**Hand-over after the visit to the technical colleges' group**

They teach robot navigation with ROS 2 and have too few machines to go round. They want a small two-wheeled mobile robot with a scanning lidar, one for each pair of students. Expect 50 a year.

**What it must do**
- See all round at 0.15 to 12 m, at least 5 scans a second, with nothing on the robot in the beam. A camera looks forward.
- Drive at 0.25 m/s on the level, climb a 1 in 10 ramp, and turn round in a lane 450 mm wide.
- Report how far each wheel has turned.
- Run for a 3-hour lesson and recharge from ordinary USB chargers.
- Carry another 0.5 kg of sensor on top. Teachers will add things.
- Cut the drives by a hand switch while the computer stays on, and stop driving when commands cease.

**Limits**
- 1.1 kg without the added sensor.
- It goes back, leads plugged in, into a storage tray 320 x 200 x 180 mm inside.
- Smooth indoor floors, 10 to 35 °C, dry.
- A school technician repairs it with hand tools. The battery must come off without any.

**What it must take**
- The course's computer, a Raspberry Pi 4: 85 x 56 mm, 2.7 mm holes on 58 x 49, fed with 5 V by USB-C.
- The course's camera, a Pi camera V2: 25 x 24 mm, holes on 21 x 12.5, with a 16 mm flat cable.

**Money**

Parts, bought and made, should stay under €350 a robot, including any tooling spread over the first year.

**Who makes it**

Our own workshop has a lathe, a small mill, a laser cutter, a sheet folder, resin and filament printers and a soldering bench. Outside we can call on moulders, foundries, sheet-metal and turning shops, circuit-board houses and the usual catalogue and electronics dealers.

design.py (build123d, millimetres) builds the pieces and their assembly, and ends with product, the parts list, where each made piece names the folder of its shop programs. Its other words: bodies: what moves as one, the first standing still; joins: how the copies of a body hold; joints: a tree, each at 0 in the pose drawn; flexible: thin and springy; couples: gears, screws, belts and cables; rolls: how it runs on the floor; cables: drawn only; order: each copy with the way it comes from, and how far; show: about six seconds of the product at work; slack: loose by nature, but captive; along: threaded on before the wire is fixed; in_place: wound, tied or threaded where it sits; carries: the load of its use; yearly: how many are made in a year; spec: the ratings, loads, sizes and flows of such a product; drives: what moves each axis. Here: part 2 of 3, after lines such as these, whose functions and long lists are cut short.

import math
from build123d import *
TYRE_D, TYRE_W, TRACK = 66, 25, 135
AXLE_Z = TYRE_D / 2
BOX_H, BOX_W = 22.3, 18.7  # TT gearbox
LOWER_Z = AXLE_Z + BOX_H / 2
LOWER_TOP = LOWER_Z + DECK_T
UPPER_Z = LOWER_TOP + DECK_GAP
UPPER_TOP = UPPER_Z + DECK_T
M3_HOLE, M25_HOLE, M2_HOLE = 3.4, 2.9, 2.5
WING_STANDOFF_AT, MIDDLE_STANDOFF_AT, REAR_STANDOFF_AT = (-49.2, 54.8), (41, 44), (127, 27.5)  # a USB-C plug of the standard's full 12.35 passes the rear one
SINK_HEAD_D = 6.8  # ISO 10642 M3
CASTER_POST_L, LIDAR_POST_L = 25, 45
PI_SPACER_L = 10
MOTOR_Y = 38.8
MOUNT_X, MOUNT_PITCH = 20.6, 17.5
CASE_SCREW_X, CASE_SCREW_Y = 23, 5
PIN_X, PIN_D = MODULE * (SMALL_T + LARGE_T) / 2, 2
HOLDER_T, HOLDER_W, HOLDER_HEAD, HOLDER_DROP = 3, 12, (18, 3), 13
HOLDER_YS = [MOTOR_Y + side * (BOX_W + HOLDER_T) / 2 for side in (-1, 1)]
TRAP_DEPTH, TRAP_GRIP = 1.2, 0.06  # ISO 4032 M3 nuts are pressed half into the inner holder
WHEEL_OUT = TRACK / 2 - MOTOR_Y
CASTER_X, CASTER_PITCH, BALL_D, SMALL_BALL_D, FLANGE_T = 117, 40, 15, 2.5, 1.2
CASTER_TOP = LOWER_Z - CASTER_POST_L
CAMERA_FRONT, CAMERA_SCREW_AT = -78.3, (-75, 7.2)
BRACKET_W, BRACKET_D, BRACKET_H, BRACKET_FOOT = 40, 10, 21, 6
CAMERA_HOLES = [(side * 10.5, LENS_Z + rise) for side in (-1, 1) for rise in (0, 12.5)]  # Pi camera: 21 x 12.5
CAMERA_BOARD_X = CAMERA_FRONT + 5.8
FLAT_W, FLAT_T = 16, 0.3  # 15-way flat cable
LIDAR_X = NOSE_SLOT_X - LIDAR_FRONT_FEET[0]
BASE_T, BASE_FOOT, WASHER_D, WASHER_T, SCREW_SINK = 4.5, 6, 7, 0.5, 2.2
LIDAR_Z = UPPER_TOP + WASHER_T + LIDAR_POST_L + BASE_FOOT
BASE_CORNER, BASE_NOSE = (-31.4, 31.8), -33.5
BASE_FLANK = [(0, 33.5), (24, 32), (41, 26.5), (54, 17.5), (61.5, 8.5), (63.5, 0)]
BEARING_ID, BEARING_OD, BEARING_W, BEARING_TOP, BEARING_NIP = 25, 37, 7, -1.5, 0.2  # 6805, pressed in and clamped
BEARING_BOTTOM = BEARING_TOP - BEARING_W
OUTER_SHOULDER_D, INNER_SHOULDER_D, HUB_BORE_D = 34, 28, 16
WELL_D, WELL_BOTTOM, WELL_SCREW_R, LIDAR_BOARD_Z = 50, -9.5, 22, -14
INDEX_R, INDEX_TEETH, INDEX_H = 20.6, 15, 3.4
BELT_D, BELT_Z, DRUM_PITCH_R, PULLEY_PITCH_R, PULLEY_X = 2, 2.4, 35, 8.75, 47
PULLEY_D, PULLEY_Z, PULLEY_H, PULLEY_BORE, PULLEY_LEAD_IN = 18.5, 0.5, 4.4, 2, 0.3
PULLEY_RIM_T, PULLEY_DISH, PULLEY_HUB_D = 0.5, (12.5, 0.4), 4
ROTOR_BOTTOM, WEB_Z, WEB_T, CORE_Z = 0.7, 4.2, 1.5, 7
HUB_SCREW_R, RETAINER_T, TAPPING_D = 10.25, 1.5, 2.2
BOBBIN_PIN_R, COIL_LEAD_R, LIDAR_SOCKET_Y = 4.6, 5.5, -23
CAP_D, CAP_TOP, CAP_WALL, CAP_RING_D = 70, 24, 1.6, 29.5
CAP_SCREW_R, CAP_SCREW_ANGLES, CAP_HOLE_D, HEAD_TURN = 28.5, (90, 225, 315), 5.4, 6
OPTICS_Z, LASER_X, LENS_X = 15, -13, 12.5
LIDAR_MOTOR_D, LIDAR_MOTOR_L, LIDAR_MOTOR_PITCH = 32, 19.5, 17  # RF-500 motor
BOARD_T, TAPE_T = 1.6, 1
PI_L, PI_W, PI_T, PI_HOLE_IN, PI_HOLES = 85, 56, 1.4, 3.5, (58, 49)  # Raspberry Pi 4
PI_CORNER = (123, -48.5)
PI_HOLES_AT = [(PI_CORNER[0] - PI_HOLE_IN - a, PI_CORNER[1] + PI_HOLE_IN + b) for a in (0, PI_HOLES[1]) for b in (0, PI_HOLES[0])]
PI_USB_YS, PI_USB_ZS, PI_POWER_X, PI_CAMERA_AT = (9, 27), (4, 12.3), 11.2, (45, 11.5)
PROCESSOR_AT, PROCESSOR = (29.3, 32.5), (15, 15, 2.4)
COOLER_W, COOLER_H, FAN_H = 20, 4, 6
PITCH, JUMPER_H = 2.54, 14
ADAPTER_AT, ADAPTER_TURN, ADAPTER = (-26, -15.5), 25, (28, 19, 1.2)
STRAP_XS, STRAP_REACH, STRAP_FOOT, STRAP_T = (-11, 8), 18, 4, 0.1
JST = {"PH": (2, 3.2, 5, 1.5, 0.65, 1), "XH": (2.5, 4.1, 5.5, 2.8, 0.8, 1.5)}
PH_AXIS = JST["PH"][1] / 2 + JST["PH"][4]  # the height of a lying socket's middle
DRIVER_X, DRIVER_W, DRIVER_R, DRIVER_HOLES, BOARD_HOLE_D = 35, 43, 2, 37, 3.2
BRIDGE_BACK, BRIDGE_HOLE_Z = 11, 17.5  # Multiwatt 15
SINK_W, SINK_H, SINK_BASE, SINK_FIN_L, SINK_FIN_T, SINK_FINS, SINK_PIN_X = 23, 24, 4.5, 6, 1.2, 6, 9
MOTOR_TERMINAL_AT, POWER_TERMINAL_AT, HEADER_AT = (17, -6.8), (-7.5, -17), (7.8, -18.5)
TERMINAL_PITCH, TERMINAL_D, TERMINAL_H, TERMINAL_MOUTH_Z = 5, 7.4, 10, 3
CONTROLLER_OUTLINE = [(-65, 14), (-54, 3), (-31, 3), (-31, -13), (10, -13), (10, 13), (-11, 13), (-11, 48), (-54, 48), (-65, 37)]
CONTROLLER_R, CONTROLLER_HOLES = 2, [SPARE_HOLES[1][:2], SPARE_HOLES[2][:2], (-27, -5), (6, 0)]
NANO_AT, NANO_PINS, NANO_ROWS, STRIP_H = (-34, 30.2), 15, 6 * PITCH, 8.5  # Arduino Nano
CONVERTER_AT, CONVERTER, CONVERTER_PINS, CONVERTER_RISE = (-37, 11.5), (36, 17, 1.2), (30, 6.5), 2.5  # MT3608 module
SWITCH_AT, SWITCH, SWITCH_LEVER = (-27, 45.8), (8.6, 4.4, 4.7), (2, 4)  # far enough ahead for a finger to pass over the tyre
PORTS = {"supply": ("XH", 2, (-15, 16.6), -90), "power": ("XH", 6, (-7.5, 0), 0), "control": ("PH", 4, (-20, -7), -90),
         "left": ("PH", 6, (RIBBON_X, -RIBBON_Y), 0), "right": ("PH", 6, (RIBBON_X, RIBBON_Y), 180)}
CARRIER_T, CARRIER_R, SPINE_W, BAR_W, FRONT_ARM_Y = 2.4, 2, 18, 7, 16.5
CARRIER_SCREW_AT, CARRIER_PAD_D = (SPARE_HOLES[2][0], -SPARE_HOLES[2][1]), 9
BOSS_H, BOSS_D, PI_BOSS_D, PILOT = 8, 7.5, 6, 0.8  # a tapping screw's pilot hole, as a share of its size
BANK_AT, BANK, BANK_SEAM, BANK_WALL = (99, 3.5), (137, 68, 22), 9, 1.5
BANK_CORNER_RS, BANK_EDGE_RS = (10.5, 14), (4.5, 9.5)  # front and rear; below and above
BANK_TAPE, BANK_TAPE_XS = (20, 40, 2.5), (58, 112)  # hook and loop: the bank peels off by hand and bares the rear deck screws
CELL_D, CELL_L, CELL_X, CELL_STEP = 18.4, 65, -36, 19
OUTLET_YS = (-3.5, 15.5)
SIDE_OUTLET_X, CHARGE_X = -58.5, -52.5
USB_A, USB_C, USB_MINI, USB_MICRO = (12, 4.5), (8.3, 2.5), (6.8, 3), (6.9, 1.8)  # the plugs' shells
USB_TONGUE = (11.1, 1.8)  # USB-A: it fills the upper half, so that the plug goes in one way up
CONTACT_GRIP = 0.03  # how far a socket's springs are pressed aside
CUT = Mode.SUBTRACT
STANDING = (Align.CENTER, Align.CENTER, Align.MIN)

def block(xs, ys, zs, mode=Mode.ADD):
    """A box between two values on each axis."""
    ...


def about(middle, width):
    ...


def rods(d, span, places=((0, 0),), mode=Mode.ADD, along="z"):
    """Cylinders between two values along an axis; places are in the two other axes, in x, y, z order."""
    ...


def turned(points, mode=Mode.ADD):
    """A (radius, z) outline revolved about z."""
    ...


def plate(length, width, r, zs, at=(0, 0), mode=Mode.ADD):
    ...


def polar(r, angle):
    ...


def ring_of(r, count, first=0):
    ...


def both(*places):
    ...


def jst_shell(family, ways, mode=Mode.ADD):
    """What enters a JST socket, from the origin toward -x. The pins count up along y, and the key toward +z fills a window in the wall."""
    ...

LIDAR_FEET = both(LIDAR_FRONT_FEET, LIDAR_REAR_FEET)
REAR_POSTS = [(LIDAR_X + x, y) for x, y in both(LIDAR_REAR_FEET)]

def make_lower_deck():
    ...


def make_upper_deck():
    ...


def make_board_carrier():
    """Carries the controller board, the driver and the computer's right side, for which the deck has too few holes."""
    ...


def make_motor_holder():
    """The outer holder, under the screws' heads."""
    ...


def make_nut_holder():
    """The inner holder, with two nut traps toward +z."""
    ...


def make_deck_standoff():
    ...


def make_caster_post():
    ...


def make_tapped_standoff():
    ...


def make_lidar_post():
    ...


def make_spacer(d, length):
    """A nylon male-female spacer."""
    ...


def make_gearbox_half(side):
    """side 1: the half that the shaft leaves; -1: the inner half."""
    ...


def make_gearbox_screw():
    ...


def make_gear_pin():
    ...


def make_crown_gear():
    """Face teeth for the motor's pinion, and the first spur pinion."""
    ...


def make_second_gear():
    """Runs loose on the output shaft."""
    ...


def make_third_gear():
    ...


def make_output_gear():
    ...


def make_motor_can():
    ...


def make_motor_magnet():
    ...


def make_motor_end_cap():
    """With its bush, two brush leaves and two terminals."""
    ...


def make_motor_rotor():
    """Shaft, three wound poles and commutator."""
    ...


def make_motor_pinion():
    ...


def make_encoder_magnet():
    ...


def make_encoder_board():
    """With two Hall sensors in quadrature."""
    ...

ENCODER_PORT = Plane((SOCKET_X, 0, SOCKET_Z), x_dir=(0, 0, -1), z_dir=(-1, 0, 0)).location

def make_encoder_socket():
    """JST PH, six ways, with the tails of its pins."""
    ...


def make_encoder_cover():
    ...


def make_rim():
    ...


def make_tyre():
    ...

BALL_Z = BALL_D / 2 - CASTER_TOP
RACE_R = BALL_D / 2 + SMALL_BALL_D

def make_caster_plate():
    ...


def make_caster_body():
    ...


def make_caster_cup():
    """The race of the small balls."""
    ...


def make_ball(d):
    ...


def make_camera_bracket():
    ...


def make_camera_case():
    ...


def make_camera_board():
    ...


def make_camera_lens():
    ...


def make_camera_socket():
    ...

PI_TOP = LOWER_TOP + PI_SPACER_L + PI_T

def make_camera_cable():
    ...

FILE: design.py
# ---------------------------------------------------------------- lidar (bought
WELL_SCREWS = ring_of(WELL_SCREW_R, 4, 45)
RETAINER_SCREWS, CORE_SCREWS = ring_of(HUB_SCREW_R, 3, 30), ring_of(HUB_SCREW_R + 0.75, 3, 90)
CAP_SCREWS = [polar(CAP_SCREW_R, angle) for angle in CAP_SCREW_ANGLES]
LIDAR_MOTOR_SCREWS = both((PULLEY_X, LIDAR_MOTOR_PITCH / 2))
CORE_TOP = CORE_Z + 1.2


def make_lidar_base():
    corner_x, corner_y = BASE_CORNER
    with BuildPart() as base:
        with BuildSketch() as outline:
            with BuildLine():
                Spline((corner_x, -corner_y), *[(x, -y) for x, y in BASE_FLANK], *BASE_FLANK[-2::-1], BASE_CORNER)
                ThreePointArc(BASE_CORNER, (BASE_NOSE, 0), (corner_x, -corner_y))
            make_face()
            fillet(outline.vertices(), 3)
        extrude(amount=BASE_T, dir=(0, 0, -1))
        rods(6.4, (-BASE_FOOT, -BASE_T), LIDAR_FEET)
        rods(M25_HOLE, (-BASE_FOOT, 0), LIDAR_FEET + LIDAR_MOTOR_SCREWS, CUT)
        rods(5.3, (-SCREW_SINK, 0), LIDAR_FEET + LIDAR_MOTOR_SCREWS, CUT)
        rods(6.6, (-BASE_T, 0), [(PULLEY_X, 0)], CUT)
        # Bearing well and the ring of index teeth
        rods(WELL_D, (WELL_BOTTOM, -BASE_T))
        seat = BEARING_OD / 2
        turned([(0, 0), (OUTER_SHOULDER_D / 2, 0), (OUTER_SHOULDER_D / 2, BEARING_TOP), (seat, BEARING_TOP), (seat, WELL_BOTTOM + 0.5),
                (seat + 0.5, WELL_BOTTOM), (0, WELL_BOTTOM)], CUT)
        rods(TAPPING_D, (WELL_BOTTOM, BEARING_TOP), WELL_SCREWS, CUT)
        for k in range(INDEX_TEETH):  # the narrow one marks zero
            with PolarLocations(INDEX_R, 1, start_angle=k * 360 / INDEX_TEETH):
                Box(1.2, 4.4 if k else 2.2, INDEX_H, align=STANDING)
    return base.part


def make_bearing_ring(bore, outside):
    with BuildPart() as ring:
        rods(outside, (0, BEARING_W))
        rods(bore, (0, BEARING_W), mode=CUT)
        chamfer(ring.edges().filter_by(GeomType.CIRCLE), 0.3)
    return ring.part


def make_bearing_clamp():
    """Holds the outer ring up, and carries the lidar board on four feet."""
    bore, spigot, flange, under = OUTER_SHOULDER_D / 2, BEARING_OD / 2 - 0.15, WELL_BOTTOM - BEARING_NIP, WELL_BOTTOM - 2
    with BuildPart() as clamp:
        turned([(bore, under), (WELL_D / 2, under), (WELL_D / 2, flange), (spigot, flange), (spigot, BEARING_BOTTOM - 0.3),
                (spigot - 0.3, BEARING_BOTTOM), (bore, BEARING_BOTTOM)])
        rods(5.4, (LIDAR_BOARD_Z, under), WELL_SCREWS)
        rods(M2_HOLE, (LIDAR_BOARD_Z, WELL_BOTTOM), WELL_SCREWS, CUT)
    return clamp.part


def belt_groove(pitch_r, z):
    with BuildSketch(Plane.XZ) as section:
        with Locations((pitch_r + BELT_D, z)):
            SlotCenterToCenter(2 * BELT_D, BELT_D)
    revolve(section.sketch, Axis.Z, mode=CUT)


def make_lidar_rotor():
    """The drum's floor: belt groove outside, bearing hub below."""
    seat, rim, web_top = BEARING_ID / 2, DRUM_PITCH_R + 0.4, WEB_Z + WEB_T
    pilot, skirt, end = CAP_D / 2 - CAP_WALL - 0.2, DRUM_PITCH_R - 2.5, BEARING_BOTTOM + BEARING_NIP
    with BuildPart() as rotor:
        turned([(HUB_BORE_D / 2, end), (seat - 0.5, end), (seat, end + 0.5), (seat, BEARING_TOP),
                (INNER_SHOULDER_D / 2, BEARING_TOP), (INNER_SHOULDER_D / 2, WEB_Z), (skirt, WEB_Z), (skirt, ROTOR_BOTTOM), (rim, ROTOR_BOTTOM),
                (rim, WEB_Z), (pilot, WEB_Z), (pilot, web_top - 0.4), (pilot - 0.4, web_top), (INNER_SHOULDER_D / 2, web_top), (INNER_SHOULDER_D / 2, CORE_Z),
                (HUB_BORE_D / 2 - 1, CORE_Z), (HUB_BORE_D / 2 - 1, 0), (HUB_BORE_D / 2, 0)])
        belt_groove(DRUM_PITCH_R, BELT_Z)
        rods(6, (ROTOR_BOTTOM, CORE_Z), CAP_SCREWS)
        rods(TAPPING_D, (0, CORE_Z), CAP_SCREWS + CORE_SCREWS, CUT)
        rods(TAPPING_D, (BEARING_BOTTOM, BEARING_TOP), RETAINER_SCREWS, CUT)
        block(about(0, 5), about(-INDEX_R, 7), (WEB_Z, web_top), CUT)
    return rotor.part


def make_rotor_retainer():
    """Holds the inner ring on the hub."""
    with BuildPart() as retainer:
        rods(INNER_SHOULDER_D, (0, RETAINER_T))
        rods(HUB_BORE_D - 1.5, (0, RETAINER_T), mode=CUT)
        rods(M2_HOLE, (0, RETAINER_T), RETAINER_SCREWS, CUT)
    return retainer.part


def make_lidar_cap():
    with BuildPart() as cap:
        rods(CAP_D, (WEB_Z, CAP_TOP))
        fillet(cap.edges().sort_by(Axis.Z)[-1], 1)
        rods(CAP_D - 2 * CAP_WALL, (WEB_Z, CAP_TOP - CAP_WALL), mode=CUT)
        turned([(CAP_RING_D / 2 + r, CAP_TOP + z) for r, z in ((-0.3, 0), (-0.3, -0.3), (0.3, -0.3), (0.3, 0))], CUT)
        rods(CAP_HOLE_D + 2.4, (CORE_Z, CAP_TOP - CAP_WALL), CAP_SCREWS)
        rods(CAP_HOLE_D, (CORE_Z + 1.5, CAP_TOP), CAP_SCREWS, CUT)
        rods(M2_HOLE, (CORE_Z, CAP_TOP), CAP_SCREWS, CUT)
        rods(8, (20, CAP_D), [(LASER_X, OPTICS_Z)], CUT, "y")
        rods(12, (20, CAP_D), [(LENS_X, OPTICS_Z)], CUT, "y")
    return cap.part


def make_lidar_pulley():
    """A thin rim on each side of a flared groove, and a shallow dish round the hub."""
    (dish, depth), r, bore, groove_z = PULLEY_DISH, PULLEY_D / 2, PULLEY_BORE / 2, BELT_Z - PULLEY_Z
    below, above = about(groove_z, BELT_D)
    with BuildPart() as pulley:
        turned([(bore, PULLEY_LEAD_IN), (bore + PULLEY_LEAD_IN, 0), (r, 0), (r, PULLEY_RIM_T), (PULLEY_PITCH_R, below), (PULLEY_PITCH_R, above),
                (r, PULLEY_H - PULLEY_RIM_T), (r, PULLEY_H), (bore, PULLEY_H)])
        belt_groove(PULLEY_PITCH_R, groove_z)
        with BuildSketch(Plane.XZ):
            with Locations(((dish + PULLEY_HUB_D) / 4, PULLEY_H)):
                SlotOverall((dish - PULLEY_HUB_D) / 2, 2 * depth)
        revolve(axis=Axis.Z, mode=CUT)
    return pulley.part


def make_lidar_belt():
    wrap = math.degrees(math.acos((DRUM_PITCH_R - PULLEY_PITCH_R) / PULLEY_X))
    on_pulley = lambda angle: Vector(polar(PULLEY_PITCH_R, angle)) + Vector(PULLEY_X, 0)
    with BuildPart() as belt:
        with BuildLine() as loop:
            drum = ThreePointArc(polar(DRUM_PITCH_R, wrap), polar(DRUM_PITCH_R, 180), polar(DRUM_PITCH_R, -wrap))
            Line(drum @ 1, on_pulley(-wrap))
            ThreePointArc(on_pulley(-wrap), on_pulley(0), on_pulley(wrap))
            Line(on_pulley(wrap), drum @ 0)
        with BuildSketch(Plane(drum @ 0, z_dir=drum % 0)):
            Circle(BELT_D / 2 - 0.01)
        sweep(path=loop.wire())
    return belt.part


def make_lidar_motor():
    """z = 0 is the face with the two tapped holes."""
    with BuildPart() as motor:
        rods(LIDAR_MOTOR_D, (-LIDAR_MOTOR_L, 0))
        chamfer(motor.edges().filter_by(GeomType.CIRCLE), 0.6)
        rods(6.4, (0, 1.7))
        rods(2.05, (2 - LIDAR_MOTOR_L, 1.7), mode=CUT)
        rods(2.5, (-4, 0), both((0, LIDAR_MOTOR_PITCH / 2)), CUT)
    return motor.part


def make_lidar_motor_shaft():
    with BuildPart() as shaft:
        rods(2, (2.05 - LIDAR_MOTOR_L, BASE_T + PULLEY_Z + PULLEY_H - 0.5))
        chamfer(shaft.edges().sort_by(Axis.Z)[-1], 0.2)
    return shaft.part


def make_lidar_board():
    """Coil driver, motor switch and data receiver; it hangs parts downward."""
    with BuildPart() as board:
        rods(WELL_D, (0, BOARD_T))
        rods(M2_HOLE, (0, BOARD_T), WELL_SCREWS, CUT)
        rods(1, (0, BOARD_T), both((0, BOBBIN_PIN_R)), CUT)
        for x in (-13, 11):
            block(about(x, 5), about(0, 5), (BOARD_T, BOARD_T + 1.2))
    return board.part


def make_sender_coil():
    """Its bobbin stands on the lidar board, centred and soldered by two pins."""
    with BuildPart() as coil:
        turned([(3.5, LIDAR_BOARD_Z), (5.7, LIDAR_BOARD_Z), (5.7, LIDAR_BOARD_Z + 1), (4.6, LIDAR_BOARD_Z + 1), (4.6, -7), (5.7, -7), (5.7, -0.5), (3.5, -0.5)])
        rods(1, (LIDAR_BOARD_Z - BOARD_T - 1, LIDAR_BOARD_Z), both((0, BOBBIN_PIN_R)))
    return coil.part


def make_receiver_coil():
    with BuildPart() as coil:
        rods(HUB_BORE_D - 0.1, (-7, 0))
        rods(13.4, (-7, 0), mode=CUT)
    return coil.part


def make_lamp(stem):
    """A 3 mm infrared lamp or phototransistor on its spacer."""
    with BuildPart() as lamp:
        rods(3, (0, stem + 5))
        fillet(lamp.edges().sort_by(Axis.Z)[-1], 1.4)
        rods(4, (0, stem + 1))
    return lamp.part


def make_ranging_board():
    """With its processor, and the rectifier and regulator that the coil's two leads come up to."""
    with BuildPart() as board:
        rods(48, (CORE_Z, CORE_TOP))
        rods(M2_HOLE, (CORE_Z, CORE_TOP), CORE_SCREWS, CUT)
        rods(0.8, (CORE_Z, CORE_TOP), ring_of(COIL_LEAD_R, 2), CUT)
        block(about(0, 9), about(-13, 9), (CORE_TOP, CORE_TOP + 1.4))
        for x in (-17, 17):
            block(about(x, 4), about(-5, 5), (CORE_TOP, CORE_TOP + 2))
    return board.part


def make_interrupter():
    with BuildPart() as fork:
        block(about(0, 4), about(-INDEX_R, 6), (0.8, CORE_Z))
        block(about(0, 4), about(-INDEX_R, 2.6), (0.8, WEB_Z + 0.2), CUT)
    return fork.part


def make_optics_frame():
    with BuildPart() as frame:
        block(about(LASER_X, 10), (4, 16), (CORE_TOP, OPTICS_Z + 5))
        block(about(LENS_X, 14), (2, 14), (CORE_TOP, OPTICS_Z + 6.5))
        block((LASER_X, LENS_X), (4, 6.5), (CORE_TOP, OPTICS_Z + 3))
        rods(6, (4, 16), [(LASER_X, OPTICS_Z)], CUT, "y")
        rods(10, (2, 14), [(LENS_X, OPTICS_Z)], CUT, "y")
    return frame.part


def make_laser():
    with BuildPart() as laser:
        rods(6, (8, 26), [(LASER_X, OPTICS_Z)], along="y")
        rods(3, (24, 26), [(LASER_X, OPTICS_Z)], CUT, "y")
    return laser.part


def make_ranging_lens():
    with BuildPart() as lens:
        rods(10, (9, 14), [(LENS_X, OPTICS_Z)], along="y")
        rods(12, (14, 26), [(LENS_X, OPTICS_Z)], along="y")
        rods(9, (24.5, 26), [(LENS_X, OPTICS_Z)], CUT, "y")
    return lens.part


def make_line_sensor():
    with BuildPart() as sensor:
        block(about(LENS_X, 14), (1, 2), (CORE_TOP, OPTICS_Z + 6))
        block(about(LENS_X, 8), (2, 3), about(OPTICS_Z, 3))
    return sensor.part


# ---------------------------------------------------------------- motor driver (bought: the heat sink is toward +y
DRIVER_CORNERS = both(*[(x, DRIVER_HOLES / 2) for x in about(0, DRIVER_HOLES)])
SINK_PINS = [(x, SINK_BASE / 2) for x in about(0, 2 * SINK_PIN_X)]


def make_driver_board():
    """With its eight flyback diodes and its 5 V regulator."""
    with BuildPart() as board:
        plate(DRIVER_W, DRIVER_W, DRIVER_R, (0, BOARD_T))
        rods(BOARD_HOLE_D, (0, BOARD_T), DRIVER_CORNERS, CUT)
        rods(1.2, (0, BOARD_T), [(x, BRIDGE_BACK + y) for x, y in SINK_PINS], CUT)
        with Locations((0, 6.5, BOARD_T)), GridLocations(2 * MOTOR_TERMINAL_AT[0], 3.7, 2, 4):
            Box(4.4, 2.6, 2.2, align=STANDING)
        block(about(5, 6), about(-3.5, 6.5), (BOARD_T, BOARD_T + 2.3))
    return board.part


def make_capacitor():
    with BuildPart() as can:
        rods(8, (0, 10))
        chamfer(can.edges().sort_by(Axis.Z)[-1], 0.5)
    return can.part


def make_terminal(ways):
    """A screw terminal with its mouths toward +x."""
    rows = [(k - (ways - 1) / 2) * TERMINAL_PITCH for k in range(ways)]
    with BuildPart() as terminal:
        Box(TERMINAL_D, ways * TERMINAL_PITCH, TERMINAL_H, align=STANDING)
        chamfer(terminal.edges().filter_by(Axis.Y).group_by(Axis.Z)[-1], 1.2)
        rods(3.6, (TERMINAL_H - 1.5, TERMINAL_H), [(0, y) for y in rows], CUT)
        for y in rows:
            block(about(0, 0.7), about(y, 3), (TERMINAL_H - 2.3, TERMINAL_H), CUT)
            block((0, TERMINAL_D / 2), about(y, 3), about(TERMINAL_MOUTH_Z, 3), CUT)
    return terminal.part


def make_driver_header():
    """IN1 to IN4, between the jumpers that enable the two bridges."""
    with BuildPart() as header:
        Box(6 * PITCH, PITCH, 2.5, align=STANDING)
        with GridLocations(PITCH, 0, 4, 1):
            Box(0.64, 0.64, 8.5, align=STANDING)
        with Locations((0, PITCH / 2)), GridLocations(5 * PITCH, 0, 2, 1):
            Box(2.3, 2 * PITCH, 8.5, align=STANDING)
    return header.part


def make_bridge():
    """L298N in its Multiwatt 15 case; z = 0 is the board's top."""
    with BuildPart() as chip:
        block(about(0, 20), (BRIDGE_BACK - 4.5, BRIDGE_BACK), (3.5, 14))
        block(about(0, 20), (BRIDGE_BACK - 1.6, BRIDGE_BACK), (14, BRIDGE_HOLE_Z + 3))
        rods(3.7, (BRIDGE_BACK - 1.6, BRIDGE_BACK), [(0, BRIDGE_HOLE_Z)], CUT, "y")
        for pin in range(15):
            xs, row = about((pin - 7) * PITCH / 2, 0.7), BRIDGE_BACK - 4.5 - (0 if pin % 2 else 2 * PITCH)
            block(xs, about(row, 0.5), (0, 3.6 if pin % 2 else 2.5))
            if not pin % 2:
                block(xs, (row, BRIDGE_BACK - 3), (2, 2.5))
                block(xs, about(BRIDGE_BACK - 3.25, 0.5), (2, 3.6))
    return chip.part


def sink_section():
    """The extrusion's corners; y = 0 is the face for the chip."""
    step, points = (SINK_W - SINK_FIN_T) / (SINK_FINS - 1), [(-SINK_W / 2, 0), (SINK_W / 2, 0)]
    for k in range(SINK_FINS):
        x = SINK_W / 2 - k * step
        points += [(x, SINK_BASE)] * (k > 0) + [(x, SINK_BASE + SINK_FIN_L), (x - SINK_FIN_T, SINK_BASE + SINK_FIN_L)]
        points += [(x - SINK_FIN_T, SINK_BASE)] * (k < SINK_FINS - 1)
    return points


def make_heat_sink():
    with BuildPart() as sink:
        with BuildSketch():
            Polygon(*sink_section(), align=None)
        extrude(amount=SINK_H)
        rods(3, (0, SINK_BASE), [(0, BRIDGE_HOLE_Z)], CUT, "y")
        rods(1.2, (-BOARD_T - 1, 0), SINK_PINS)
    return sink.part


# ---------------------------------------------------------------- computer (bought): z = 0 is the board's top
def mouth(size, depth, mode=Mode.ADD):
    """A plug's shell, or the room for it, from the origin toward -x."""
    block((-depth, 0), about(0, size[0]), about(0, size[1] - CONTACT_GRIP * (mode == CUT)), mode)
    if size == USB_A and mode == CUT:
        block((-depth, -1), about(0, USB_TONGUE[0]), about(1, USB_TONGUE[1]))
    elif size == USB_A:
        block((-depth, -0.5), about(0, USB_TONGUE[0] + 0.2), about(1, USB_TONGUE[1] + 0.2), CUT)


def make_computer_board():
    with BuildPart() as board:
        plate(PI_L, PI_W, 3, (-PI_T, 0), (PI_L / 2, PI_W / 2))
        rods(2.7, (-PI_T, 0), [(PI_HOLE_IN + a, PI_HOLE_IN + b) for a in (0, PI_HOLES[0]) for b in (0, PI_HOLES[1])], CUT)
        block(about(11, 5), about(12, 5), (0, 0.9))  # the supply chip, its coils and two rows of small parts
        with Locations((16.5, 12, 0)), GridLocations(0, 3.6, 1, 2):
            Box(2.8, 2.8, 1.2, align=STANDING)
        with Locations((2.6, 11.5, 0)), GridLocations(2.4, 1.6, 2, 5):
            Box(1.6, 0.8, 0.6, align=STANDING)
    return board.part


def make_chip(length, width, height):
    with BuildPart() as chip:
        Box(length, width, height, align=STANDING)
    return chip.part


def make_socket(outside, depth, shell, levels):
    """A shielded socket that stands on z = 0, its mouth at x = 0 toward +x."""
    with BuildPart() as socket:
        block((-depth, 0), about(0, outside[0]), (0, outside[1]))
        fillet(socket.edges().filter_by(Axis.X), min(0.8, outside[1] / 4))
        with Locations(*[(0, 0, z) for z in levels]):
            mouth(shell, depth * 0.7, CUT)
    return socket.part


def make_flat_socket():
    """An upright socket for the 15-way flat cable, along y."""
    with BuildPart() as socket:
        block(about(0, 3), about(0, 21), (0, 4.5))
        block(about(0, 4), about(0, 22.4), (4.5, 5.5))
        block(about(0, FLAT_T - CONTACT_GRIP), about(0, FLAT_W), (1.5, 5.5), CUT)
    return socket.part


def make_pin_header():
    with BuildPart() as header:
        Box(20 * PITCH, 2 * PITCH, 2.5, align=STANDING)
        with GridLocations(PITCH, PITCH, 20, 2):
            Box(0.64, 0.64, 8.5, align=STANDING)
    return header.part


def make_cooler():
    """A finned sink that sticks to the processor by its thermal tape."""
    with BuildPart() as sink:
        Box(COOLER_W, COOLER_W, 1.2, align=STANDING)
        with GridLocations((COOLER_W - 0.8) / 6, 0, 7, 1):
            Box(0.8, COOLER_W, COOLER_H, align=STANDING)
    return sink.part


def make_fan():
    with BuildPart() as fan:
        plate(COOLER_W, COOLER_W, 2, (0, FAN_H))
        rods(COOLER_W - 1.4, (0, FAN_H), mode=CUT)
        rods(9, (0, FAN_H - 0.5))
        with PolarLocations(7, 4, start_angle=45):
            Box(5.6, 1, 0.8, align=STANDING)
        with Locations((0, 0, FAN_H / 2 + 0.3)), PolarLocations(6.4, 7):
            Box(4.6, 4, 0.4, rotation=(45, 0, 0))
    return fan.part


def make_jumper_plug(ways):
    """A housing for pins at 2.54."""
    with BuildPart() as plug:
        Box(ways * PITCH, PITCH, JUMPER_H, align=STANDING)
        with GridLocations(PITCH, 0, ways, 1):
            Box(0.64, 0.64 - CONTACT_GRIP, 6.5, align=STANDING, mode=CUT)
    return plug.part


def make_jst_socket(family, ways):
    pitch, thick, depth, _, wall, floor = JST[family]
    with BuildPart() as socket:
        block((-depth - floor, 0), about(0, ways * pitch + 0.5 + 2 * wall), about(0, thick + 2 * wall))
        jst_shell(family, ways, CUT)
    return socket.part


def make_jst_plug(family, ways):
    pitch, thick, _, flange, wall, _ = JST[family]
    with BuildPart() as plug:
        jst_shell(family, ways)
        block((0, flange), about(0, ways * pitch + 0.5 + 2 * wall), about(0, thick + 2 * wall))
    return plug.part


def make_plug(shell, depth, grip, tail):
    """A straight moulded plug; its shell lies in -x, grip is (length, width, height)."""
    length, width, height = grip
    with BuildPart() as plug:
        with BuildSketch(Plane.YZ, Plane.YZ.offset(length * 0.6)):
            RectangleRounded(width, height, 1.8)
        with BuildSketch(Plane.YZ.offset(length)):
            RectangleRounded(6.5, 5.5, 2.5)
        loft(ruled=True)
        with Locations((length, 0, 0)):
            Cone(2.6, 2.1, tail, rotation=(0, 90, 0), align=STANDING)
        mouth(shell, depth)
    return plug.part


def make_angled_plug(side):
    """USB-A, sold left- and right-angled; its lead leaves toward side * y."""
    with BuildPart() as plug:
        block((0, 10), (side * 9, -side * 8), about(0, 8))
        fillet(plug.edges().filter_by(Axis.Y), 2)
        rods(5, (side * 14, side * 9), [(5.5, 0)], along="y")
        mouth(USB_A, 9)
    return plug.part


# ---------------------------------------------------------------- controller and small bought boards
def make_controller_board():
    """Carries the microcontroller, the converter, the drives' fuse and switch, and a keyed socket for each lead."""
    with BuildPart() as board:
        with BuildSketch() as outline:
            Polygon(*CONTROLLER_OUTLINE, align=None)
            fillet(outline.vertices(), CONTROLLER_R)
        extrude(amount=BOARD_T)
        rods(BOARD_HOLE_D, (0, BOARD_T), CONTROLLER_HOLES, CUT)
    return board.part


def make_drive_switch():
    """A right-angled slide switch, drawn on; its lever points toward +y and slides toward +x to cut the drives."""
    (_, depth, height), (lever_w, lever_l) = SWITCH, SWITCH_LEVER
    with BuildPart() as switch:
        Box(*SWITCH, align=STANDING)
        block(about(-1, lever_w), (depth / 2, depth / 2 + lever_l), about(height / 2, lever_w))
    return switch.part


def make_socket_strip():
    with BuildPart() as strip:
        Box(2.5, NANO_PINS * PITCH, STRIP_H, align=STANDING)
        with Locations((0, 0, STRIP_H - 6)), GridLocations(0, PITCH, 1, NANO_PINS):
            Box(0.7, 0.7 - CONTACT_GRIP, 6, align=STANDING, mode=CUT)
    return strip.part


def make_microcontroller():
    """Arduino Nano with its pin strips; z = 0 is the board's underside."""
    with BuildPart() as nano:
        plate(17.8, 43.2, 1, (0, BOARD_T))
        with GridLocations(NANO_ROWS, 0, 2, 1):
            block(about(0, 2.5), about(0, NANO_PINS * PITCH), (-2.5, 0))
        with GridLocations(NANO_ROWS, PITCH, 2, NANO_PINS):
            block(about(0, 0.7), about(0, 0.7), (-8, BOARD_T + 1))
        with Locations((0, 4, BOARD_T)):
            Box(7, 7, 1, rotation=(0, 0, 45), align=STANDING)
        block(about(0, 6), about(-6, 3.5), (BOARD_T, BOARD_T + 2))
    return nano.part


def make_converter():
    """With its coil, trimmer and switch, on four header pins; its input is toward -x."""
    length, width, t = CONVERTER
    with BuildPart() as board:
        plate(length, width, 1, (0, t))
        plate(7, 7, 1.5, (t, t + 4), (-5, -3.5))
        block(about(2, 9.5), about(5, 4.8), (t, t + 5))
        block(about(4, 3), about(-3.5, 3), (t, t + 1.2))
        block(about(9, 2.6), about(-3.5, 4.3), (t, t + 2))
        with GridLocations(*CONVERTER_PINS, 2, 2):
            block(about(0, 2.5), about(0, 2.5), (-CONVERTER_RISE, 0))
            block(about(0, 0.64), about(0, 0.64), (t, t + 1.5))
    return board.part


def make_adapter_board():
    length, width, t = ADAPTER
    with BuildPart() as board:
        plate(length, width, 1.5, (0, t))
        block(about(1, 5), about(0, 5), (t, t + 1))
    return board.part


def make_adapter_strap():
    """Clear tape across the adapter; z = 0 is the deck."""
    top = TAPE_T + ADAPTER[2] + 2 * PH_AXIS
    half = [(STRAP_REACH, 0), (STRAP_REACH - STRAP_FOOT, 0), (ADAPTER[1] / 2 - 1, top)]
    under = half + [(-y, z) for y, z in half[::-1]]
    with BuildPart() as strap:
        with BuildSketch(Plane.YZ.offset(STRAP_XS[0])):
            Polygon(*under[::-1], *[(y + math.copysign(STRAP_T / 2, y), z + STRAP_T) for y, z in under], align=None)
        extrude(amount=STRAP_XS[1] - STRAP_XS[0], dir=(1, 0, 0))
    return strap.part


# ---------------------------------------------------------------- power bank (bought; its inside: z = 0 is the seam
BANK_END, BANK_SIDE, BANK_MID = BANK[0] / 2, BANK[1] / 2, BANK[2] / 2 - BANK_SEAM
BANK_FLOOR, BANK_CEILING = about(BANK_MID, BANK[2] - 2 * BANK_WALL)
OUTLET = (13.1, 5.7)
BANK_BOARD_Z, PORT_BOARD_X = -OUTLET[1] / 2, SIDE_OUTLET_X + OUTLET[1] / 2


def bank_body(inset, mode):
    with BuildPart() as body:
        with BuildSketch(Plane.XY.offset(inset - BANK_SEAM)) as outline:
            Rectangle(BANK[0] - 2 * inset, BANK[1] - 2 * inset)
            for end, r in zip((0, -1), BANK_CORNER_RS):
                fillet(outline.vertices().group_by(Axis.X)[end], r - inset)
        extrude(amount=BANK[2] - 2 * inset)
        for end, r in zip((0, -1), BANK_EDGE_RS):
            fillet(body.faces().sort_by(Axis.Z)[end].edges(), r - inset)
    add(body.part, mode=mode)


def make_bank_shell(side):
    """side 1: the deep, domed lid; -1: the shallow tray."""
    with BuildPart() as shell:
        bank_body(0, Mode.ADD)
        bank_body(BANK_WALL, CUT)
        split(bisect_by=Plane.XY, keep=Keep.TOP if side > 0 else Keep.BOTTOM)
        chamfer(shell.faces().sort_by(Axis.Z)[0 if side > 0 else -1].outer_wire().edges(), 0.25)
        for x in (CELL_X + 12, CELL_X + CELL_L - 12):  # cradles for the cells
            block(about(x, 1.2), about(0, 3 * CELL_D), (BANK_CEILING if side > 0 else BANK_FLOOR, BANK_MID + side * 4))
        rods(CELL_D, (CELL_X, CELL_X + CELL_L), [(k * CELL_STEP, BANK_MID) for k in (-1, 0, 1)], CUT, "x")
        for y in OUTLET_YS:
            block((BANK_END - 5, BANK_END), about(y, OUTLET[0]), about(0, OUTLET[1]), CUT)
        block(about(SIDE_OUTLET_X, OUTLET[1]), (-BANK_SIDE, 6 - BANK_SIDE), about(BANK_MID, OUTLET[0]), CUT)
        block(about(CHARGE_X, 2.6), (-BANK_SIDE, 6 - BANK_SIDE), about(BANK_MID, 7.6), CUT)
        rods(4, (BANK_SIDE - 3, BANK_SIDE), [(BANK_END - 20, 0)], CUT, "y")
        if side < 0:
            rods(4, (BANK_FLOOR, BANK_BOARD_Z - 1.2), both((BANK_END - 24, 23), (BANK_END - 10, 23)))
            block(about(PORT_BOARD_X + 1, 4), about(-14, 20), (BANK_FLOOR, BANK_MID - 7))
            for x in (-35, 0, 30):  # snap tabs
                for y in (-1, 1):
                    block(about(x, 10), (y * (BANK_SIDE - BANK_WALL), y * (BANK_SIDE - BANK_WALL - 1)), (-3, 2.5))
    return shell.part


def make_cell():
    with BuildPart() as cell:
        turned([(0, 0), (8.8, 0), (CELL_D / 2, 0.5), (CELL_D / 2, 63.3), (8.8, 63.8), (3.3, 63.8), (3.3, CELL_L), (0, CELL_L)])
    return cell.part


def make_cell_strip():
    with BuildPart() as strip:
        Box(0.3, 2 * CELL_D + 8, 6)
    return strip.part


def make_bank_board():
    """Charger, protection and two boosters, with their coils, button and four lamps."""
    with BuildPart() as board:
        plate(26, 54, 4, (BANK_BOARD_Z - 1.2, BANK_BOARD_Z), (BANK_END - 15.5, 0))
        rods(7, (BANK_BOARD_Z, BANK_BOARD_Z + 4), both((BANK_END - 22, 6)))
        for y in (-15, 15):
            block(about(BANK_END - 22, 5), about(y, 4), (BANK_BOARD_Z, BANK_BOARD_Z + 1.5))
        with Locations((BANK_END - 9, sum(OUTLET_YS) / 2, BANK_BOARD_Z)), GridLocations(3, 0, 4, 1):
            Box(2, 1.2, 0.8, align=STANDING)
        block(about(BANK_END - 20, 5), (23, 27), (BANK_BOARD_Z, 2))
    return board.part


def make_bank_button():
    with BuildPart() as button:
        rods(3.8, (27, BANK_SIDE + 0.4), [(BANK_END - 20, 0)], along="y")
        rods(6, (BANK_SIDE - BANK_WALL - 1.2, BANK_SIDE - BANK_WALL - 0.2), [(BANK_END - 20, 0)], along="y")
    return button.part


# ---------------------------------------------------------------- fasteners
PAN_HEADS = {2.5: (5, 2.1), 3: (5.6, 2.4)}
NUTS = {2.5: (5, 2), 3: (5.5, 2.4)}


def cross_recess(d, top):
    for turn in (0, 90):
        with Locations((0, 0, top - 0.35 * d)):
            Box(0.9 * d, 0.22 * d, d, rotation=(0, 0, turn), align=STANDING, mode=CUT)


def make_screw(d, length, tapping=False):
    head, height = (1.9 * d, 0.83 * d) if tapping else PAN_HEADS[d]
    tip = [(0.1 * d, -length), (d / 2, 0.8 * d - length)] if tapping else [(0.38 * d, -length), (d / 2, 0.12 * d - length)]
    with BuildPart() as screw:
        turned([(0, -length), *tip, (d / 2, 0), (head / 2, 0), (head / 2, 0.45 * height), (0.43 * head, 0.78 * height), (0.29 * head, height), (0, height)])
        cross_recess(d, height)
    return screw.part


def make_sunk_screw(length):
    head = SINK_HEAD_D / 2 - 0.04
    with BuildPart() as screw:
        turned([(0, -length), (1.15, -length), (1.5, 0.35 - length), (1.5, 1.5 - head), (head, 0), (0, 0)])
        with BuildSketch():
            RegularPolygon(1, 6, major_radius=False)
        extrude(amount=-1.1, mode=CUT)
    return screw.part


def make_nut(d):
    flats, height = NUTS[d]
    with BuildPart() as nut:
        with BuildSketch():
            RegularPolygon(flats / 2, 6, major_radius=False)
        extrude(amount=height)
        turned([(d / 2, 0), (flats / 2, 0), (0.6 * flats, 0.16 * height), (0.6 * flats, 0.84 * height), (flats / 2, height), (d / 2, height)], Mode.INTERSECT)
    return nut.part


def make_washer():
    with BuildPart() as washer:
        rods(WASHER_D, (0, WASHER_T))
        rods(3.2, (0, WASHER_T), mode=CUT)
    return washer.part


# ---------------------------------------------------------------- places
FLIP, UP, DOWN = Rot(180, 0, 0), (0, 0, 1), (0, 0, -1)
SIDES = {"left": -1, "right": 1}
GEARMOTORS = [Pos(0, side * MOTOR_Y, AXLE_Z) * Rot(-90 * side, 0, 0) for side in SIDES.values()]
MOUNT_SCREWS = [g * Pos(MOUNT_X, y, 0) for g in GEARMOTORS for y in about(0, MOUNT_PITCH)]
CASTER = Pos(CASTER_X, 0, CASTER_TOP)
CASTER_POSTS = both((CASTER_X, CASTER_PITCH / 2))

SMALL_BALLS = [CASTER * Pos(0, 0, BALL_Z) * Rot(0, 0, k * 360 / count) * Rot(0, tilt, 0) * Pos(0, 0, RACE_R - SMALL_BALL_D / 2)
               for tilt, count in ((25, 6), (55, 12)) for k in range(count)]
WING_STANDOFFS, MIDDLE_STANDOFFS, REAR_STANDOFFS = both(WING_STANDOFF_AT), both(MIDDLE_STANDOFF_AT), both(REAR_STANDOFF_AT)
CAMERA = Pos(0, 0, LOWER_TOP)
LIDAR = Pos(LIDAR_X, 0, LIDAR_Z)
HEAD = LIDAR * Rot(0, 0, HEAD_TURN)
LIDAR_BOARD = LIDAR * Pos(0, 0, LIDAR_BOARD_Z) * FLIP
LIDAR_MOTOR = LIDAR * Pos(PULLEY_X, 0, -BASE_T)
PI = Pos(*PI_CORNER, PI_TOP) * Rot(0, 0, 90)
PI_USB = [PI * Pos(PI_L + 2.5, y, 0) for y in PI_USB_YS]
PI_POWER = PI * Pos(PI_POWER_X, -1.3, 0) * Rot(0, 0, -90)
PI_HEADER = PI * Pos(PI_HOLE_IN + PI_HOLES[0] / 2, PI_W - PI_HOLE_IN, 0)
COOLER = PI * Pos(*PROCESSOR_AT, PROCESSOR[2])
HEADER_PLUG = PI_HEADER * Pos(-8 * PITCH, PITCH / 2, 2.5)
DRIVER = Pos(DRIVER_X, 0, LOWER_TOP + BOSS_H) * Rot(0, 0, -90)
DRIVER_TOP = DRIVER * Pos(0, 0, BOARD_T)
DRIVER_HEADER = DRIVER_TOP * Pos(*HEADER_AT)
DRIVER_PLUG = DRIVER_HEADER * Pos(0, 0, 2.5)
TERMINALS = {"power": DRIVER_TOP * Pos(*POWER_TERMINAL_AT) * Rot(0, 0, -90),
             **{name: DRIVER_TOP * Pos(-side * MOTOR_TERMINAL_AT[0], MOTOR_TERMINAL_AT[1]) * Rot(0, 0, 90 + 90 * side) for name, side in SIDES.items()}}
CONTROLLER = Pos(0, 0, LOWER_TOP + BOSS_H)
CONTROLLER_TOP = CONTROLLER * Pos(0, 0, BOARD_T)
UPRIGHT = Plane((0, 0, 0), x_dir=UP, z_dir=(0, 1, 0)).location
SOCKETS = {name: CONTROLLER_TOP * Pos(*at, JST[family][2] + JST[family][5]) * Rot(0, 0, turn) * UPRIGHT for name, (family, _, at, turn) in PORTS.items()}
MOTOR_PLUGS = {name: g * ENCODER_PORT for name, g in zip(SIDES, GEARMOTORS)}
STRIPS = CONTROLLER_TOP * Pos(*NANO_AT) * Rot(0, 0, -90)
NANO = STRIPS * Pos(0, 0, STRIP_H + 2.5)
NANO_USB = NANO * Pos(0, 23, BOARD_T) * Rot(0, 0, 90)
SERIAL = Pos(*ADAPTER_AT, UPPER_TOP + TAPE_T) * Rot(0, 0, ADAPTER_TURN)
SERIAL_USB = SERIAL * Pos(ADAPTER[0] / 2 + 0.8, 0, ADAPTER[2])
LIDAR_PLUGS = [SERIAL * Rot(0, 0, 180) * Pos(ADAPTER[0] / 2, 0, ADAPTER[2] + PH_AXIS), LIDAR_BOARD * Pos(0, LIDAR_SOCKET_Y, BOARD_T + PH_AXIS) * Rot(0, 0, -90)]
PACK = Pos(*BANK_AT, UPPER_TOP + 2 * BANK_TAPE[2] + BANK_SEAM)
PACK_MID = PACK * Pos(0, 0, BANK_MID)
BANK_TOP = UPPER_TOP + 2 * BANK_TAPE[2] + BANK[2]
OUTLETS = [PACK * Pos(BANK_END, y, 0) for y in OUTLET_YS]
SIDE_PORT = Rot(0, 0, -90) * Rot(-90, 0, 0)
PI_PLUGS = [PI_USB[1] * Pos(0, 0, z) for z in PI_USB_ZS]
POWER_PLUG, NANO_PLUG, SERIAL_PLUG = PI_POWER * Pos(0, 0, 1.6), NANO_USB * Pos(0, 0, 2), SERIAL_USB * Pos(0, 0, 1.4)
GRIP_A, GRIP_C, GRIP_SMALL, PLUG_TAIL = (20, 15, 7.5), (22, 10.5, 6), (15, 10, 6), 8

if __name__ == "__main__":
    holder, nut_holder = make_motor_holder(), make_nut_holder()
    standoff, caster_post, lidar_post = make_deck_standoff(), make_caster_post(), make_lidar_post()
    outer_half, inner_half, case_screw, pin = make_gearbox_half(1), make_gearbox_half(-1), make_gearbox_screw(), make_gear_pin()
    crown, second, third, output = make_crown_gear(), make_second_gear(), make_third_gear(), make_output_gear()
    can, magnet, end_cap, rotor, pinion = make_motor_can(), make_motor_magnet(), make_motor_end_cap(), make_motor_rotor(), make_motor_pinion()
    disc, hall, socket, cover, motor_plug = make_encoder_magnet(), make_encoder_board(), make_encoder_socket(), make_encoder_cover(), make_jst_plug("PH", 6)
    rim, tyre, small_ball, cell, strip = make_rim(), make_tyre(), make_ball(SMALL_BALL_D), make_cell(), make_cell_strip()
    m3x6, m3x8, m3x12, m3x16, m3x30 = (make_screw(3, length) for length in (6, 8, 12, 16, 30))
    m25x5, m25x8, m25x20 = (make_screw(2.5, length) for length in (5, 8, 20))
    st2x5, st22x6, st22x13, st25x8, st3x8 = (make_screw(d, length, True) for d, length in ((2, 5), (2.2, 6.5), (2.2, 13), (2.5, 8), (3, 8)))
    tapped_standoff, sunk_screw = make_tapped_standoff(), make_sunk_screw(8)
    m3_nut, m25_nut, washer = make_nut(3), make_nut(2.5), make_washer()
    pi_spacer = make_spacer(2.5, PI_SPACER_L)
    usb_stack, hdmi = make_socket((14.5, 16), 17.5, USB_A, PI_USB_ZS), make_socket((6.6, 3), 7.5, (5.8, 2.2), [1.5])
    outlet, flat_socket, bank_tape = make_socket(OUTLET, 14, USB_A, [OUTLET[1] / 2]), make_flat_socket(), make_chip(*BANK_TAPE)
    plug_a, lidar_plug, lidar_socket = make_plug(USB_A, 9, GRIP_A, PLUG_TAIL), make_jst_plug("PH", 7), make_jst_socket("PH", 7)
    ribbon_socket, socket_strip, terminal, capacitor = make_jst_socket("PH", 6), make_socket_strip(), make_terminal(2), make_capacitor()

    assembly = Compound(children=[
        Pos(0, 0, LOWER_Z) * make_lower_deck(),  # Lower deck-1
        Pos(0, 0, UPPER_Z) * make_upper_deck(),  # Upper deck-1
        *[Pos(*at, LOWER_TOP) * Rot(0, 0, 30) * standoff for at in REAR_STANDOFFS],  # Deck standoff
        *[Pos(*at, LOWER_Z) * FLIP * m3_nut for at in REAR_STANDOFFS],  # Standoff nut
        *[Pos(*at, LOWER_TOP) * Rot(0, 0, 30) * tapped_standoff for at in WING_STANDOFFS],  # Wing standoff
        *[Pos(*at, LOWER_TOP) * Rot(0, 0, 30) * tapped_standoff for at in MIDDLE_STANDOFFS],  # Middle standoff
        *[Pos(*at, LOWER_Z) * FLIP * sunk_screw for at in WING_STANDOFFS + MIDDLE_STANDOFFS],  # Sunk screw
        *[Pos(*at, UPPER_TOP) * m3x8 for at in WING_STANDOFFS + MIDDLE_STANDOFFS + REAR_STANDOFFS],  # Deck screw
        Pos(0, 0, LOWER_TOP) * make_board_carrier(),  # Board carrier-1
        Pos(*CARRIER_SCREW_AT, LOWER_TOP + CARRIER_T) * sunk_screw,  # Carrier screw-1
        Pos(*CARRIER_SCREW_AT, LOWER_Z) * FLIP * m3_nut,  # Carrier nut-1
        *[Pos(MOUNT_X, side * HOLDER_YS[1], AXLE_Z) * Rot(90, 0, 0) * holder for side in SIDES.values()],  # Motor holder
        *[Pos(MOUNT_X, side * HOLDER_YS[0], AXLE_Z) * Rot(0, 0, 90 - 90 * side) * Rot(90, 0, 0) * nut_holder for side in SIDES.values()],  # Nut holder
        *[at * Pos(0, 0, BOX_W / 2 + HOLDER_T) * m3x30 for at in MOUNT_SCREWS],  # Motor screw
        *[at * Pos(0, 0, TRAP_DEPTH - BOX_W / 2 - HOLDER_T) * FLIP * m3_nut for at in MOUNT_SCREWS],  # Motor nut
        *[g * outer_half for g in GEARMOTORS],  # Gearbox outer half
        *[g * inner_half for g in GEARMOTORS],  # Gearbox inner half
        *[g * Pos(*at, 6) * case_screw for g in GEARMOTORS for at in both((CASE_SCREW_X, CASE_SCREW_Y))],  # Gearbox screw
        *[g * Pos(PIN_X, 0, 0) * pin for g in GEARMOTORS],  # Gear pin
        *[g * Pos(PIN_X, 0, 0) * crown for g in GEARMOTORS],  # Crown gear
        *[g * second for g in GEARMOTORS],  # Second gear
        *[g * Pos(PIN_X, 0, 0) * third for g in GEARMOTORS],  # Third gear
        *[g * output for g in GEARMOTORS],  # Output gear
        *[g * can for g in GEARMOTORS],  # Motor can
        *[g * Rot(turn, 0, 0) * magnet for g in GEARMOTORS for turn in (0, 180)],  # Motor magnet
        *[g * end_cap for g in GEARMOTORS],  # Motor end cap
        *[g * rotor for g in GEARMOTORS],  # Motor rotor
        *[g * pinion for g in GEARMOTORS],  # Motor pinion
        *[g * disc for g in GEARMOTORS],  # Encoder magnet
        *[g * hall for g in GEARMOTORS],  # Encoder board
        *[g * socket for g in GEARMOTORS],  # Encoder socket
        *[g * cover for g in GEARMOTORS],  # Encoder cover
        *[at * motor_plug for at in (*MOTOR_PLUGS.values(), SOCKETS["left"], SOCKETS["right"])],  # Motor plug
        *[g * Pos(0, 0, WHEEL_OUT) * rim for g in GEARMOTORS],  # Rim
        *[Pos(0, side * TRACK / 2, AXLE_Z) * Rot(90, 0, 0) * tyre for side in SIDES.values()],  # Tyre
        *[Pos(*at, LOWER_Z) * FLIP * caster_post for at in CASTER_POSTS],  # Caster post
        *[Pos(*at, LOWER_TOP) * m3_nut for at in CASTER_POSTS],  # Caster nut
        *[Pos(*at, CASTER_TOP - FLANGE_T) * FLIP * m3x6 for at in CASTER_POSTS],  # Caster screw
        CASTER * make_caster_plate(),  # Caster plate-1
        CASTER * make_caster_body(),  # Caster body-1
        CASTER * make_caster_cup(),  # Caster cup-1
        CASTER * Pos(0, 0, BALL_Z) * make_ball(BALL_D),  # Caster ball-1
        *[at * small_ball for at in SMALL_BALLS],  # Caster small ball
        CAMERA * make_camera_bracket(),  # Camera bracket-1
        *[CAMERA * Pos(*at, BRACKET_FOOT) * m3x12 for at in both(CAMERA_SCREW_AT)],  # Bracket screw
        *[Pos(*at, LOWER_Z) * FLIP * m3_nut for at in both(CAMERA_SCREW_AT)],  # Bracket nut
        CAMERA * make_camera_case(),  # Camera case-1
        CAMERA * make_camera_board(),  # Camera board-1
        CAMERA * make_camera_lens(),  # Camera lens-1
        CAMERA * make_camera_socket(),  # Camera socket-1
        *[CAMERA * Pos(CAMERA_BOARD_X + 1, *at) * Rot(0, 90, 0) * st2x5 for at in CAMERA_HOLES],  # Camera screw
        Pos(0, 0, 0) * make_camera_cable(),  # Camera cable-1
        *[Pos(*at, LOWER_TOP) * pi_spacer for at in PI_HOLES_AT[::2]],  # Computer spacer
        *[Pos(*at, LOWER_Z) * FLIP * m25_nut for at in (*PI_HOLES_AT[::2], PI_HOLES_AT[3])],  # Computer nut
        *[Pos(*at, PI_TOP) * m25x8 for at in PI_HOLES_AT[::2]],  # Computer screw
        Pos(*PI_HOLES_AT[3], PI_TOP) * m25x20,  # Computer bolt-1
        Pos(*PI_HOLES_AT[1], PI_TOP) * st25x8,  # Computer tapping screw-1
        PI * make_computer_board(),  # Computer board-1
        PI * Pos(*PROCESSOR_AT) * make_chip(*PROCESSOR),  # Computer processor-1
        PI * Pos(45, 32.5, 0) * make_chip(10, 14.5, 1),  # Computer memory-1
        PI * Pos(12.5, 42, 0) * make_chip(10.5, 13, 1.6),  # Computer radio-1
        PI * Pos(5, PI_W / 2, -PI_T) * FLIP * make_chip(15, 11, 1.4),  # Computer card-1
        PI_HEADER * make_pin_header(),  # Computer header-1
        *[at * usb_stack for at in PI_USB],  # Computer USB socket
        PI * Pos(PI_L + 2.5, 45.8, 0) * make_socket((16, 13.5), 21, (11.8, 8), [6]),  # Computer network socket-1
        PI_POWER * make_socket((9, 3.2), 7.4, USB_C, [1.6]),  # Computer power socket-1
        *[PI * Pos(x, -1.2, 0) * Rot(0, 0, -90) * hdmi for x in (26, 39.5)],  # Computer video socket
        PI * Pos(54, -2, 0) * Rot(0, 0, -90) * make_socket((6.5, 6), 14, (3.5, 3.5), [3]),  # Computer audio socket-1
        *[PI * Pos(*at, 0) * flat_socket for at in (PI_CAMERA_AT, (4, PI_W / 2))],  # Computer flat socket
        COOLER * make_cooler(),  # Cooler sink-1
        COOLER * Pos(0, 0, COOLER_H) * make_fan(),  # Cooler fan-1
        HEADER_PLUG * make_jumper_plug(2),  # Header plug-1
        POWER_PLUG * make_plug(USB_C, 5, GRIP_C, 2 * PLUG_TAIL),  # Power plug-1
        *[at * plug_a for at in PI_PLUGS],  # Data plug
        *[DRIVER_TOP * Pos(*at) * st3x8 for at in DRIVER_CORNERS],  # Driver screw
        DRIVER * make_driver_board(),  # Driver board-1
        DRIVER_TOP * make_bridge(),  # Bridge chip-1
        DRIVER_TOP * Pos(0, BRIDGE_BACK, 0) * make_heat_sink(),  # Heat sink-1
        DRIVER_TOP * Pos(0, BRIDGE_BACK - 1.6, BRIDGE_HOLE_Z) * Rot(90, 0, 0) * m3x6,  # Sink screw-1
        *[DRIVER_TOP * Pos(*at) * capacitor for at in ((-7, -4.5), (5, -11.2))],  # Driver capacitor
        *[TERMINALS[name] * terminal for name in SIDES],  # Driver motor terminal
        TERMINALS["power"] * make_terminal(3),  # Driver supply terminal-1
        DRIVER_HEADER * make_driver_header(),  # Driver header-1
        DRIVER_PLUG * make_jumper_plug(4),  # Driver plug-1
        *[CONTROLLER_TOP * Pos(*at) * m3x16 for at in CONTROLLER_HOLES[:2]],  # Controller bolt
        *[Pos(*at, LOWER_Z) * FLIP * m3_nut for at in CONTROLLER_HOLES[:2]],  # Controller nut
        *[CONTROLLER_TOP * Pos(*at) * st3x8 for at in CONTROLLER_HOLES[2:]],  # Controller screw
        CONTROLLER * make_controller_board(),  # Controller board-1
        *[SOCKETS[name] * ribbon_socket for name in SIDES],  # Ribbon socket
        SOCKETS["supply"] * make_jst_socket(*PORTS["supply"][:2]),  # Supply socket-1
        SOCKETS["supply"] * make_jst_plug(*PORTS["supply"][:2]),  # Supply plug-1
        SOCKETS["power"] * make_jst_socket(*PORTS["power"][:2]),  # Harness socket-1
        SOCKETS["power"] * make_jst_plug(*PORTS["power"][:2]),  # Harness plug-1
        SOCKETS["control"] * make_jst_socket(*PORTS["control"][:2]),  # Control socket-1
        SOCKETS["control"] * make_jst_plug(*PORTS["control"][:2]),  # Control plug-1
        *[STRIPS * Pos(x, 0, 0) * socket_strip for x in about(0, NANO_ROWS)],  # Socket strip
        NANO * make_microcontroller(),  # Microcontroller-1
        NANO_USB * make_socket((7.7, 4), 9, USB_MINI, [2]),  # Microcontroller socket-1
        NANO_PLUG * make_plug(USB_MINI, 6, GRIP_SMALL, PLUG_TAIL),  # Microcontroller plug-1
        CONTROLLER_TOP * Pos(*CONVERTER_AT, CONVERTER_RISE) * make_converter(),  # Converter-1
        CONTROLLER_TOP * Pos(*SWITCH_AT) * make_drive_switch(),  # Drive switch-1
        *[LIDAR * Pos(*at, -BASE_FOOT - LIDAR_POST_L) * lidar_post for at in LIDAR_FEET],  # Lidar post
        *[Pos(*at, UPPER_TOP) * washer for at in REAR_POSTS],  # Post washer
        *[Pos(LIDAR_X + x, y, UPPER_Z) * FLIP * m25x8 for x, y in LIDAR_FEET],  # Post screw
        *[LIDAR * Pos(*at, -SCREW_SINK) * m25x8 for at in LIDAR_FEET],  # Lidar screw
        LIDAR * make_lidar_base(),  # Lidar base-1
        LIDAR * Pos(0, 0, BEARING_BOTTOM) * make_bearing_ring(29.2, BEARING_OD),  # Bearing outer ring-1
        LIDAR * Pos(0, 0, BEARING_BOTTOM) * make_bearing_ring(BEARING_ID, 28.8),  # Bearing inner ring-1
        LIDAR * make_bearing_clamp(),  # Bearing clamp-1
        LIDAR_BOARD * make_lidar_board(),  # Lidar board-1
        LIDAR_PLUGS[1] * lidar_socket,  # Lidar socket-1
        *[LIDAR_BOARD * Pos(*at, BOARD_T) * st22x13 for at in WELL_SCREWS],  # Clamp screw
        LIDAR * make_sender_coil(),  # Sender coil-1
        LIDAR * Pos(0, 0, LIDAR_BOARD_Z) * make_lamp(4),  # Phototransistor-1
        LIDAR_MOTOR * make_lidar_motor(),  # Lidar motor-1
        LIDAR_MOTOR * make_lidar_motor_shaft(),  # Lidar motor shaft-1
        *[LIDAR * Pos(*at, -SCREW_SINK) * m25x5 for at in LIDAR_MOTOR_SCREWS],  # Lidar motor screw
        LIDAR * Pos(PULLEY_X, 0, PULLEY_Z) * make_lidar_pulley(),  # Lidar pulley-1
        LIDAR * Pos(0, 0, BELT_Z) * make_lidar_belt(),  # Lidar belt-1
        HEAD * make_lidar_rotor(),  # Lidar rotor-1
        HEAD * make_receiver_coil(),  # Receiver coil-1
        HEAD * Pos(0, 0, BEARING_BOTTOM - RETAINER_T) * make_rotor_retainer(),  # Rotor retainer-1
        *[HEAD * Pos(*at, BEARING_BOTTOM - RETAINER_T) * FLIP * st22x6 for at in RETAINER_SCREWS],  # Retainer screw
        HEAD * make_ranging_board(),  # Ranging board-1
        HEAD * make_interrupter(),  # Index interrupter-1
        HEAD * Pos(0, 0, CORE_Z) * FLIP * make_lamp(2),  # Data lamp-1
        HEAD * make_optics_frame(),  # Optics frame-1
        HEAD * make_laser(),  # Laser-1
        HEAD * make_ranging_lens(),  # Ranging lens-1
        HEAD * make_line_sensor(),  # Line sensor-1
        *[HEAD * Pos(*at, CORE_TOP) * st22x6 for at in CORE_SCREWS],  # Ranging screw
        HEAD * make_lidar_cap(),  # Lidar cap-1
        *[HEAD * Pos(*at, CORE_Z + 1.5) * st22x6 for at in CAP_SCREWS],  # Cap screw
        SERIAL * FLIP * make_chip(22, 15, TAPE_T),  # Adapter tape-1
        SERIAL * make_adapter_board(),  # Adapter board-1
        SERIAL_USB * make_socket((7.6, 2.8), 5.6, USB_MICRO, [1.4]),  # Adapter USB socket-1
        LIDAR_PLUGS[0] * lidar_socket,  # Adapter lidar socket-1
        SERIAL_PLUG * make_plug(USB_MICRO, 3.8, (15, 10, 6), PLUG_TAIL),  # Adapter plug-1
        *[at * lidar_plug for at in LIDAR_PLUGS],  # Lidar plug
        SERIAL * Pos(0, 0, -TAPE_T) * make_adapter_strap(),  # Adapter strap-1
        *[Pos(x, BANK_AT[1], z) * bank_tape for z in (UPPER_TOP, BANK_TOP) for x in BANK_TAPE_XS],  # Bank tape
        *[Pos(x, BANK_AT[1], z + BANK_TAPE[2]) * bank_tape for z in (UPPER_TOP, BANK_TOP) for x in BANK_TAPE_XS],  # Bank loop tape
        PACK * make_bank_shell(-1),  # Bank tray-1
        PACK * make_bank_shell(1),  # Bank lid-1
        *[PACK_MID * Pos(CELL_X, k * CELL_STEP, 0) * Rot(0, 90, 0) * cell for k in (-1, 0, 1)],  # Bank cell
